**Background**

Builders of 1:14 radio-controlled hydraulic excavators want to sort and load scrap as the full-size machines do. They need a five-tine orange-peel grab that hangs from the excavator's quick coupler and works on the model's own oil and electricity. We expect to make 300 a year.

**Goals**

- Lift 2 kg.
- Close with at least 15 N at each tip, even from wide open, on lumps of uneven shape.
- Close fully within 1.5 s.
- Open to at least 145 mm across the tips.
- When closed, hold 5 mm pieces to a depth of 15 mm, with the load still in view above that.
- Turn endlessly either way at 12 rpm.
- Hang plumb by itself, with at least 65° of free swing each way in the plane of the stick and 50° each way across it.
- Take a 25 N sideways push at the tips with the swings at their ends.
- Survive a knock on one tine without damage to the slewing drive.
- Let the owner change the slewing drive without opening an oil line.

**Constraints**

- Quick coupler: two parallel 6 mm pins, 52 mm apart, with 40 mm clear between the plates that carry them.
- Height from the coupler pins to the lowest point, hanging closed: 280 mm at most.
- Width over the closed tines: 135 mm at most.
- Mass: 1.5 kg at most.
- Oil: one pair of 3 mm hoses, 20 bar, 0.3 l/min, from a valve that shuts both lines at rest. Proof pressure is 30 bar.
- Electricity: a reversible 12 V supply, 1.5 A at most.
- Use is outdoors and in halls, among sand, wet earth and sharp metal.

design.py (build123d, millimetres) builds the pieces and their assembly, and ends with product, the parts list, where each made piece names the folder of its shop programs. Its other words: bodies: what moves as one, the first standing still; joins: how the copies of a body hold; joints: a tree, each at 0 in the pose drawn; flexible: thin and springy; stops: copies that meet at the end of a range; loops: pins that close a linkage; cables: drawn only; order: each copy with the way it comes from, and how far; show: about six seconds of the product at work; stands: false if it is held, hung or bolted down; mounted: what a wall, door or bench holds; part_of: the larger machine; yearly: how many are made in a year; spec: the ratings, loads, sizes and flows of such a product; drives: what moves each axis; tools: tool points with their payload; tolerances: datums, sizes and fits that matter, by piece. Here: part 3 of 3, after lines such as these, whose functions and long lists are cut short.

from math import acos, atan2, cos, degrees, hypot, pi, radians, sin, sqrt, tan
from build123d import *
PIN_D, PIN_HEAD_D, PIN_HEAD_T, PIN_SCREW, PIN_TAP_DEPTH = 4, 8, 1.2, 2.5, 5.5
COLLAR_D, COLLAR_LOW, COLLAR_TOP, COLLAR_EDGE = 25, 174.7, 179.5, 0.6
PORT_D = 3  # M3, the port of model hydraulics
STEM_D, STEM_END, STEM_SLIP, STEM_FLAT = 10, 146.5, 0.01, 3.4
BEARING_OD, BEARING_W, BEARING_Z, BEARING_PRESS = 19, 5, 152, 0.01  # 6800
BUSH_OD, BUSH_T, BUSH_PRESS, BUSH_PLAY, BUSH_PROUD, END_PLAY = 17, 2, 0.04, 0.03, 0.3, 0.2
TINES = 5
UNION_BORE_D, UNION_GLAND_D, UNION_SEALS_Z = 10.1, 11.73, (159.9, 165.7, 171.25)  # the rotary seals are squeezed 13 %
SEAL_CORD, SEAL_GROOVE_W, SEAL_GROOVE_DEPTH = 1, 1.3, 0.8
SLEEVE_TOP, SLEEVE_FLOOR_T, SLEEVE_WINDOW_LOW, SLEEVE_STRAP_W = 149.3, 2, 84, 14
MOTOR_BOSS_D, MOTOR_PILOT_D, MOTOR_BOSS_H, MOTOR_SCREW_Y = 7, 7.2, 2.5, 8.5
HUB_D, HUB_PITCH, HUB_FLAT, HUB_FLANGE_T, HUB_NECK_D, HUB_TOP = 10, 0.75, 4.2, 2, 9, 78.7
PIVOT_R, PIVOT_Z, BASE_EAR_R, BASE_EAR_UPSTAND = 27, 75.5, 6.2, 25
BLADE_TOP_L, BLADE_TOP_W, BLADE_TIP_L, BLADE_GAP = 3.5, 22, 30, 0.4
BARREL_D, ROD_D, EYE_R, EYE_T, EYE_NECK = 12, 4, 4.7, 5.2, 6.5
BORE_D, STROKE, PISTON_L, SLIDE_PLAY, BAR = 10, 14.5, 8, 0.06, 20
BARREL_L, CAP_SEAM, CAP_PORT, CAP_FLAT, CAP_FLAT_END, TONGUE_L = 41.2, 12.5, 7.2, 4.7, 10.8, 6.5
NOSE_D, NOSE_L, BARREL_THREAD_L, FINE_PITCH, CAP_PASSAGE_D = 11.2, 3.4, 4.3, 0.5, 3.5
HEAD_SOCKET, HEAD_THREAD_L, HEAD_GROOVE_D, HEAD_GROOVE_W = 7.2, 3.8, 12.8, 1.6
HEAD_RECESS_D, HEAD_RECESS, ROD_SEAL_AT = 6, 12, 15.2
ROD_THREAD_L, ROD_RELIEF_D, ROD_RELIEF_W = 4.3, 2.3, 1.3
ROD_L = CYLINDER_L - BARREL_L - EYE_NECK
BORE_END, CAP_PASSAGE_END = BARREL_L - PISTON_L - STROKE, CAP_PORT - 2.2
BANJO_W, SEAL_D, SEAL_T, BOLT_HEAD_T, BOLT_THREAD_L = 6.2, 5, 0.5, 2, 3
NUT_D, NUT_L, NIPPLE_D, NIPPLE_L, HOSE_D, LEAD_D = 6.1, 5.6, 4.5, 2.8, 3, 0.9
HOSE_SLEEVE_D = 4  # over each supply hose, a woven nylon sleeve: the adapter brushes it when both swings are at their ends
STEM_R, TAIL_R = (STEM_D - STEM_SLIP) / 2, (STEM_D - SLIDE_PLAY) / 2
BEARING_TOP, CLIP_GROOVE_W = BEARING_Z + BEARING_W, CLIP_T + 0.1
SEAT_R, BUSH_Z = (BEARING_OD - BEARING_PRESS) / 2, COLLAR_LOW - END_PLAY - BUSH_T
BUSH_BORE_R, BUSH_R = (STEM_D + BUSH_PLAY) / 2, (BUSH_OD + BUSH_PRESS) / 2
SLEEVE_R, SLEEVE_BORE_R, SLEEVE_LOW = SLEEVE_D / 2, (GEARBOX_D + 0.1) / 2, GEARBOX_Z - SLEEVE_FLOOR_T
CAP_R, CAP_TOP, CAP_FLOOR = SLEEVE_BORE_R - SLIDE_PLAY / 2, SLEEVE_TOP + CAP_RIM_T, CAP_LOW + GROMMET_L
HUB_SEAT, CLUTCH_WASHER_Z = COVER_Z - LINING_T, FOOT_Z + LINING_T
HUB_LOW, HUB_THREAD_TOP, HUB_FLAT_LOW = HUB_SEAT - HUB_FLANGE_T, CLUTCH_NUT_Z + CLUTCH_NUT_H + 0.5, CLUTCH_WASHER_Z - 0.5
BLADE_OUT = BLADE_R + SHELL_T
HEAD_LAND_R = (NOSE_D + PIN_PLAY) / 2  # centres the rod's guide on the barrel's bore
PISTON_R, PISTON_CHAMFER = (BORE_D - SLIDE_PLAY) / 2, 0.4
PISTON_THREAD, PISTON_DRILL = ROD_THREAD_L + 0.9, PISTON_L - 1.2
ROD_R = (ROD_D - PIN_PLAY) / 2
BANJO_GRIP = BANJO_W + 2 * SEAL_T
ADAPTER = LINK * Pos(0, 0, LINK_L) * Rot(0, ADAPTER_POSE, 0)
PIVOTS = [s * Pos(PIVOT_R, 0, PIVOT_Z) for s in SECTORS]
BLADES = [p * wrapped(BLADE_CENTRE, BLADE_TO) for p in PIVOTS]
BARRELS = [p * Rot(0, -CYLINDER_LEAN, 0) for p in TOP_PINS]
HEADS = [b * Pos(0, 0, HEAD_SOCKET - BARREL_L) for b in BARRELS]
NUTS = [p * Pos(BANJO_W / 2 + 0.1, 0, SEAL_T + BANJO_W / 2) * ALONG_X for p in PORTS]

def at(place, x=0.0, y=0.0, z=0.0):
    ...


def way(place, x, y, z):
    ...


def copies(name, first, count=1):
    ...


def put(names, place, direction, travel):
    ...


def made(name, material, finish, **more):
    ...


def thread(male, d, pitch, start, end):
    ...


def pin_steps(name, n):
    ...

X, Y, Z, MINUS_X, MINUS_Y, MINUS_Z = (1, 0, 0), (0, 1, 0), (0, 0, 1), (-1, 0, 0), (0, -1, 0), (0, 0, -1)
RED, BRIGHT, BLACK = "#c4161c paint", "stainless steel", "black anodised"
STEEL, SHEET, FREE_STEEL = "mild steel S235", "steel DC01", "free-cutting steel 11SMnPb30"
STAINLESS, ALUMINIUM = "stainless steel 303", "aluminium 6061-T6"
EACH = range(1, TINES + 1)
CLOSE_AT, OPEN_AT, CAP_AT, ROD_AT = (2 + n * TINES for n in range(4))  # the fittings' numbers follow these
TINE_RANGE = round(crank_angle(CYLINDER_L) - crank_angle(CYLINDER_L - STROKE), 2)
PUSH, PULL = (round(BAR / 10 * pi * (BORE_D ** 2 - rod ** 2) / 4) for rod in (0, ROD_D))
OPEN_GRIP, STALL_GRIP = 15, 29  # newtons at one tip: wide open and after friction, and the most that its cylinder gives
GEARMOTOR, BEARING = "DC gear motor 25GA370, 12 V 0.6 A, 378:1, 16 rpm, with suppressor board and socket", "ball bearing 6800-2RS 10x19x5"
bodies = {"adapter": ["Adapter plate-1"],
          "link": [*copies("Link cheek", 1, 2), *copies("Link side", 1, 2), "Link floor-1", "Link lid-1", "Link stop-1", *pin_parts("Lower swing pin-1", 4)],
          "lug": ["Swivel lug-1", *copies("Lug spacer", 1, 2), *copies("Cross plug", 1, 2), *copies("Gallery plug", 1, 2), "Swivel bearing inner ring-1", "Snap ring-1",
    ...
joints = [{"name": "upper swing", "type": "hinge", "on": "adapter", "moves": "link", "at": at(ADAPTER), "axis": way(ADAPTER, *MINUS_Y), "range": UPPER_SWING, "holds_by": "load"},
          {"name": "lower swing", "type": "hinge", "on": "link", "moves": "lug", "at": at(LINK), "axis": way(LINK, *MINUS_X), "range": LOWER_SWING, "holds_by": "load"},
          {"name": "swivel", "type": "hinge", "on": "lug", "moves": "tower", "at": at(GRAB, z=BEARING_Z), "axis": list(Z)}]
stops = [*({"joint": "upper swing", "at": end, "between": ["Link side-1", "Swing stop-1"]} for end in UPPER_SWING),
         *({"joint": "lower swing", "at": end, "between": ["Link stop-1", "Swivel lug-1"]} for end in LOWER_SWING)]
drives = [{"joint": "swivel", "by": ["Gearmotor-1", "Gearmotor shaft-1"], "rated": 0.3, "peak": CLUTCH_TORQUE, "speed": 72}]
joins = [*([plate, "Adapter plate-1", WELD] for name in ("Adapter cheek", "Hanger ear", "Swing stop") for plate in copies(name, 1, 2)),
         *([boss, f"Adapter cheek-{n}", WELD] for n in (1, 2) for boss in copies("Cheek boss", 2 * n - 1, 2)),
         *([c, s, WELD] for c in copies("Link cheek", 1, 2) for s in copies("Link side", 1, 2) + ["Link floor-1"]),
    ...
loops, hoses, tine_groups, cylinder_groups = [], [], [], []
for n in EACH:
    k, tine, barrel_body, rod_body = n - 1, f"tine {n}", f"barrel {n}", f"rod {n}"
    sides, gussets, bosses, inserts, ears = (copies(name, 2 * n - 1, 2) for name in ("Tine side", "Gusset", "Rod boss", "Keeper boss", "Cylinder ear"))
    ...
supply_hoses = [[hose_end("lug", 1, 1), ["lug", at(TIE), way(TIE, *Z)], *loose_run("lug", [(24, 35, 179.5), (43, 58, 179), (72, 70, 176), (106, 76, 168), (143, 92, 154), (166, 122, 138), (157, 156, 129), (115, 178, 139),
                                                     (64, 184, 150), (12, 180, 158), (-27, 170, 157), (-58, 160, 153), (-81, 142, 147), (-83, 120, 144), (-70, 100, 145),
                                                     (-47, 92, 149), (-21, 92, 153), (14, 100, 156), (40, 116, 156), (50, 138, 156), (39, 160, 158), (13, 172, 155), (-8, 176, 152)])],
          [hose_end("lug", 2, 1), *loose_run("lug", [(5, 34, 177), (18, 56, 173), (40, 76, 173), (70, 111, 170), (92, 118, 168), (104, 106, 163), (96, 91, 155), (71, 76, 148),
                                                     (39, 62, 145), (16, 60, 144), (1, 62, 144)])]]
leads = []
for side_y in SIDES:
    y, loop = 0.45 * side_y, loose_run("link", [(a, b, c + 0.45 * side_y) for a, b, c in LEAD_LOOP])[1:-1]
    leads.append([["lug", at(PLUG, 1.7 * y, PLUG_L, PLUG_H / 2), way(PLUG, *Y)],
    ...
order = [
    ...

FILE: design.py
    put("@adapter", ADAPTER, Z, 25), *pin_steps("Upper swing pin-1", 3)]


def pose(stroke, turn, swing=0):
    return {**{f"cylinder {n}": stroke for n in EACH}, "swivel": turn, "upper swing": swing, "lower swing": swing}


def oil(start, end):
    return {"of": "oil", "bar": BAR, "in": start, "out": end, "bore": 1}


mouths = [at(nut, z=NUT_L - 1.5) for nut in NUTS]
flows = [flow for k in range(TINES) for flow in (
    oil(mouths[0], mouths[CLOSE_AT + k]), oil(mouths[1], mouths[OPEN_AT + k]),
    oil(mouths[CAP_AT + k], at(BARRELS[k], z=-BORE_END - STROKE / 2)), oil(mouths[ROD_AT + k], at(HEADS[k], -(ROD_D + HEAD_RECESS_D) / 4, 0, -HEAD_SOCKET - 1)))]


def fit(radius, z, size, **more):
    """A round face about z, by a point on its side that has no port."""
    return {"at": [-radius, 0, z], "size": size, **more}


def face(radius, z, place):
    return {"at": [-radius, 0, z], "place": place}


# Whatever seals, runs or is pressed in is held to a fit; with these no O-ring's gland varies in depth by more than 4 % of its cord
SEALING, GLAND = {"ra": 0.4}, {"ra": 0.8}
fits = {"Swivel lug": [fit(STEM_R, UNION_SEALS_Z[1], "h5", **SEALING), fit(STEM_R, BEARING_Z + BEARING_W / 2, "h5"), fit(STEM_R, BUSH_Z + BUSH_T / 2, "h5", **SEALING),
                       face(BUSH_OD / 2 - 1, COLLAR_LOW, 0.03), face(STEM_R - 0.1, BEARING_Z - CLIP_GROOVE_W, 0.03)],
        "Distributor": [fit(SEAT_R, BEARING_Z + BEARING_W / 2, "JS6"), fit(BUSH_OD / 2, BUSH_Z + BUSH_T / 3, "H7", position=0.02),
                        fit(UNION_BORE_D / 2, UNION_SEALS_Z[1] + SEAL_GROOVE_W, "H8", position=0.02), *(fit(UNION_GLAND_D / 2, z, "H8", **GLAND) for z in UNION_SEALS_Z),
                        face(BEARING_OD / 2 - 0.5, BEARING_TOP, 0.03), face(BUSH_OD / 2 - 1, BUSH_Z, 0.03)],
        "Swivel bush": [fit(BUSH_BORE_R, BUSH_T / 2, "H7", **GLAND), fit(BUSH_R, BUSH_T / 2, "js6", position=0.02), face(BUSH_R - 1, BUSH_T, 0.03)],
        "Sleeve cap": [fit(CAP_R, SLEEVE_TOP - 1, "h8"), fit(STEM_D / 2, CAP_TOP - 2, "H9")],
        "Motor sleeve": [fit(SLEEVE_BORE_R, SLEEVE_TOP - 1, "H9")],
        "Barrel": [fit(BORE_D / 2, -BORE_END - STROKE, "H8", **SEALING), fit(NOSE_D / 2, NOSE_L / 2 - BARREL_L, "h8", **GLAND)],
        "Piston": [fit(PISTON_R, PISTON_L / 4, "h8"), fit(BORE_D / 2 - SEAL_GROOVE_DEPTH, PISTON_L / 2, "h9", **GLAND)],
        "Piston rod": [fit(ROD_R, ROD_L / 2, "h7", **SEALING)],
        "Cylinder head": [fit(ROD_D / 2, -HEAD_RECESS - 1, "H7"), fit(ROD_D / 2 + SEAL_GROOVE_DEPTH, -ROD_SEAL_AT, "H9", **GLAND),
                          fit(HEAD_LAND_R, 1 - HEAD_SOCKET, "H8"), fit(HEAD_GROOVE_D / 2, -HEAD_THREAD_L - HEAD_GROOVE_W / 2, "H9", **GLAND)]}

product = {
    "name": "Five-tine hydraulic scrap grab for 1:14 model excavators",
    "yearly": 300,
    "pieces": {
        **dict(made(name, STEEL, RED) for name in (
            "Adapter plate", "Adapter cheek", "Hanger ear", "Link cheek", "Link side", "Link floor", "Link lid", "Top disc", "Base disc", "Foot plate",
            "Tower rib", "Cylinder ear", "Tine ear", "Tine side", "Tine rib", "Rod boss", "Keeper boss", "Cheek boss", "Swing stop", "Link stop")),
        **dict(made(name, SHEET, RED) for name in ("Tine back", "Gusset")),
        **dict(made(name, "structural steel S355", RED) for name in ("Guard", "Blade", "Tine tip")),
        **dict(made(name, STAINLESS, BRIGHT) for name in ("Mount pin", "Upper swing pin", "Pivot pin", "Top pin", "Rod pin")),
        **dict(made(name, "stainless steel 304", BRIGHT) for name in ("Keeper plate", "Foot cover", "Clutch washer")),
        **dict(made(name, ALUMINIUM, BLACK) for name in ("Distributor", "Motor sleeve", "Sleeve cap")),
        **dict([made("Lower swing pin", "stainless steel 420", BRIGHT),
                made("Swivel lug", FREE_STEEL, "blackened steel"),
                made("Swivel bush", "phosphor bronze", "bronze"),
                made("Drive hub", STAINLESS, BRIGHT, threads=[thread(True, HUB_D, HUB_PITCH, (0, 0, HUB_THREAD_TOP), (0, 0, CLUTCH_WASHER_Z))]),
                made("Barrel", FREE_STEEL, "nickel", threads=[thread(True, BARREL_D, FINE_PITCH, (0, 0, NOSE_L - BARREL_L), (0, 0, NOSE_L + BARREL_THREAD_L - BARREL_L))]),
                made("Cylinder head", ALUMINIUM, BLACK, threads=[thread(False, BARREL_D, FINE_PITCH, (0, 0, 0), (0, 0, -HEAD_THREAD_L))]),
                made("Piston", "brass C360", "brass", threads=[thread(False, 3, 0.5, (0, 0, 0), (0, 0, PISTON_THREAD))]),
                made("Piston rod", STAINLESS, BRIGHT, threads=[thread(True, 3, 0.5, (0, 0, -ROD_THREAD_L), (0, 0, -ROD_RELIEF_W)),
                                                               thread(True, 3, 0.5, (0, 0, ROD_L + ROD_THREAD_L), (0, 0, ROD_L + ROD_RELIEF_W))]),
                made("Rod eye", FREE_STEEL, "nickel", threads=[thread(False, 3, 0.5, (0, 0, EYE_NECK), (0, 0, PIN_D / 2))])]),
        "Lug spacer": {"bought": "nylon washer M4, 4.3 x 9 x 0.8", "material": "PA6", "finish": "black plastic"},
        "Lead grommet": {"bought": "push-in rubber grommet for a 3 mm hole", "material": "rubber NBR", "finish": "black rubber"},
        "Lead tie": {"bought": "cable tie 1.8 x 71", "material": "PA6", "finish": "black plastic", "flexible": True},

        "Motor plug": {"bought": "keyed 2-pole plug, 1.5 mm pitch, 2 A", "material": "PA6", "finish": "white plastic", "grams": 0.1},
        "Clutch lining": {"bought": "fibre friction washer 10.2 x 22 x 1", "material": "phenolic laminate", "finish": "brown plastic"},
        "Clutch spring": {"bought": "disc spring DIN 2093 C 20, 20 x 10.2 x 0.5, free height 1.15", "material": "spring steel", "finish": "blackened steel"},
        "Clutch nut with thread lock": {"bought": "ISO4035 M10x0.75", "finish": BRIGHT},
        "Pin washer": {"bought": "DIN 9021 washer M2.5", "material": "stainless steel 304", "finish": BRIGHT},
        "Pin screw with thread lock": {"bought": "ISO4762 M2.5x5", "finish": BRIGHT},
        "Guard screw": {"bought": "ISO4017 M1.6x4", "finish": BRIGHT},
        "Keeper screw": {"bought": "ISO4017 M1.6x3", "finish": BRIGHT},
        "Rod pin screw": {"bought": "ISO10642 M2x5", "finish": BRIGHT},
        "Flange screw": {"bought": "ISO10642 M2x5", "finish": "blackened steel"},
        "Sleeve screw": {"bought": "ISO10642 M2x4"},
        "Motor screw": {"bought": "ISO7380 M3x5"},
        "Socket screw": {"bought": "ISO4762 M2x4"},
        "Cover screw": {"bought": "ISO10642 M2x4"},
        "Hub screw": {"bought": "ISO4026 M3x3"},
        "Cross plug": {"bought": "BALL 2"},
        "Gallery plug": {"bought": "BALL 3"},
        "Top pin clip": {"bought": "DIN6799 2.3", "finish": BRIGHT},
        "Snap ring": {"bought": "snap ring SW 10, for a groove 9.5 x 1.1", "material": "spring steel", "finish": "blackened steel", "flexible": True},
        "Union seal": {"bought": "ORING 10x1", "material": "rubber NBR"},
        "Head seal": {"bought": "ORING 11x1", "material": "rubber NBR"},
        "Piston seal": {"bought": "ORING 8x1", "material": "rubber NBR"},
        "Rod seal": {"bought": "ORING 4x1", "material": "rubber NBR"},
        "Swivel bearing inner ring": {"bought": BEARING, "material": "bearing steel 100Cr6", "finish": "steel", "grams": 1.8},
        "Swivel bearing outer ring": {"bought": BEARING, "material": "bearing steel 100Cr6", "finish": "steel", "grams": 3.4},
        "Gearmotor": {"bought": GEARMOTOR, "material": "steel DC01", "finish": "zinc steel", "grams": 92,
                      "threads": [thread(False, 3, 0.5, (0, y, 0), (0, y, 4.5)) for y in (-MOTOR_SCREW_Y, MOTOR_SCREW_Y)]},
        "Gearmotor shaft": {"bought": GEARMOTOR, "material": "steel C45", "finish": "steel", "grams": 2},
        "Motor socket": {"bought": "keyed 2-pole socket with screw lug, 2.5 mm pitch, 3 A", "material": "PA6", "finish": "black plastic", "grams": 0.5},
        "Banjo body": {"bought": "banjo fitting M3 for 3 x 1.5 hose", "material": "brass C360", "finish": "nickel",
                       "threads": [thread(True, NIPPLE_D, 0.5, (BANJO_W / 2 + NIPPLE_L, 0, BANJO_W / 2), (BANJO_W / 2, 0, BANJO_W / 2))]},
        "Banjo bolt": {"bought": "slotted hollow banjo bolt M3", "material": "brass C360", "finish": "chrome",
                       "threads": [thread(True, PORT_D, 0.5, (0, 0, -BANJO_GRIP - BOLT_THREAD_L), (0, 0, 1 - BANJO_GRIP))]},
        "Banjo seal": {"bought": "aluminium sealing washer 3 x 5 x 0.5", "material": "aluminium 1050-H14", "finish": "aluminium"},
        "Thick banjo seal": {"bought": "aluminium sealing washer 3 x 5 x 0.8", "material": "aluminium 1050-H14", "finish": "aluminium"},
        "Hose nut": {"bought": "knurled union nut for 3 mm hose", "material": "brass C360", "finish": "brass",
                     "threads": [thread(False, NIPPLE_D, 0.5, (0, 0, 0), (0, 0, NIPPLE_L + 0.8))]}},
    "tolerances": {name: {"general": "ISO 2768-fH", "features": features} for name, features in fits.items()},
    "bodies": bodies, "joins": joins, "joints": joints, "loops": loops, "stops": stops, "drives": drives,
    "tools": [{"on": f"Tine tip-{n}", "at": at(BLADES[n - 1], BLADE_TIP_L - 2, 0, -BLADE_OUT - 0.5), "payload_kg": 0.4} for n in EACH],
    # Oil, from the excavator's pump and four-way valve: 20 bar, 0.3 l/min. Inlet 1 feeds the upper tier and the five cap ends (close),
    # inlet 2 the lower tier and the five rod ends (open); the closed valve holds the grip.
    # 12 V rail, from a reversing speed controller on the excavator: 0.6 A at most while running or slipping, 1.3 A at the start. It reaches the swivel gearmotor
    # by the socket on the adapter, two 26 AWG leads through the stem, and the plug on the motor's end. The radio's failsafe stops pump and controller.
    "cables": [*({"d": HOSE_D, "finish": "black plastic", "through": run} for run in hoses),
               *({"d": HOSE_SLEEVE_D, "finish": "black plastic", "through": run} for run in supply_hoses), *({"d": LEAD_D, "finish": "black plastic", "through": run} for run in leads)],
    "order": order,
    "show": [{"move": pose(STROKE, 0), "seconds": 1.5}, {"move": pose(STROKE, 108), "seconds": 1.5}, {"move": pose(0, 108), "seconds": 1.5},
             {"move": pose(0, 54, 20), "seconds": 1}, {"move": pose(0, 0), "seconds": 1}],
    "stands": False, "mounted": copies("Mount pin", 1, 2), "part_of": "model excavator",
    "spec": {"grams": 1340, "volts": 12, "flows": flows,
             "work": [{"drive": "cylinder 1", "by": "fluid", "out": "tine 1", "travel": TINE_RANGE, "newtons": OPEN_GRIP * PIVOT_Z, "rated": PUSH}],
             "loads": [{"in": "Barrel-1", "bar": BAR}, {"in": "Distributor-1", "bar": BAR},
                       {"on": "Tine tip-1", "newtons": STALL_GRIP, "way": way(PIVOTS[0], *X), "at": at(BLADES[0], BLADE_TIP_L - 2, 0, -BLADE_OUT - 0.5)}]},
}
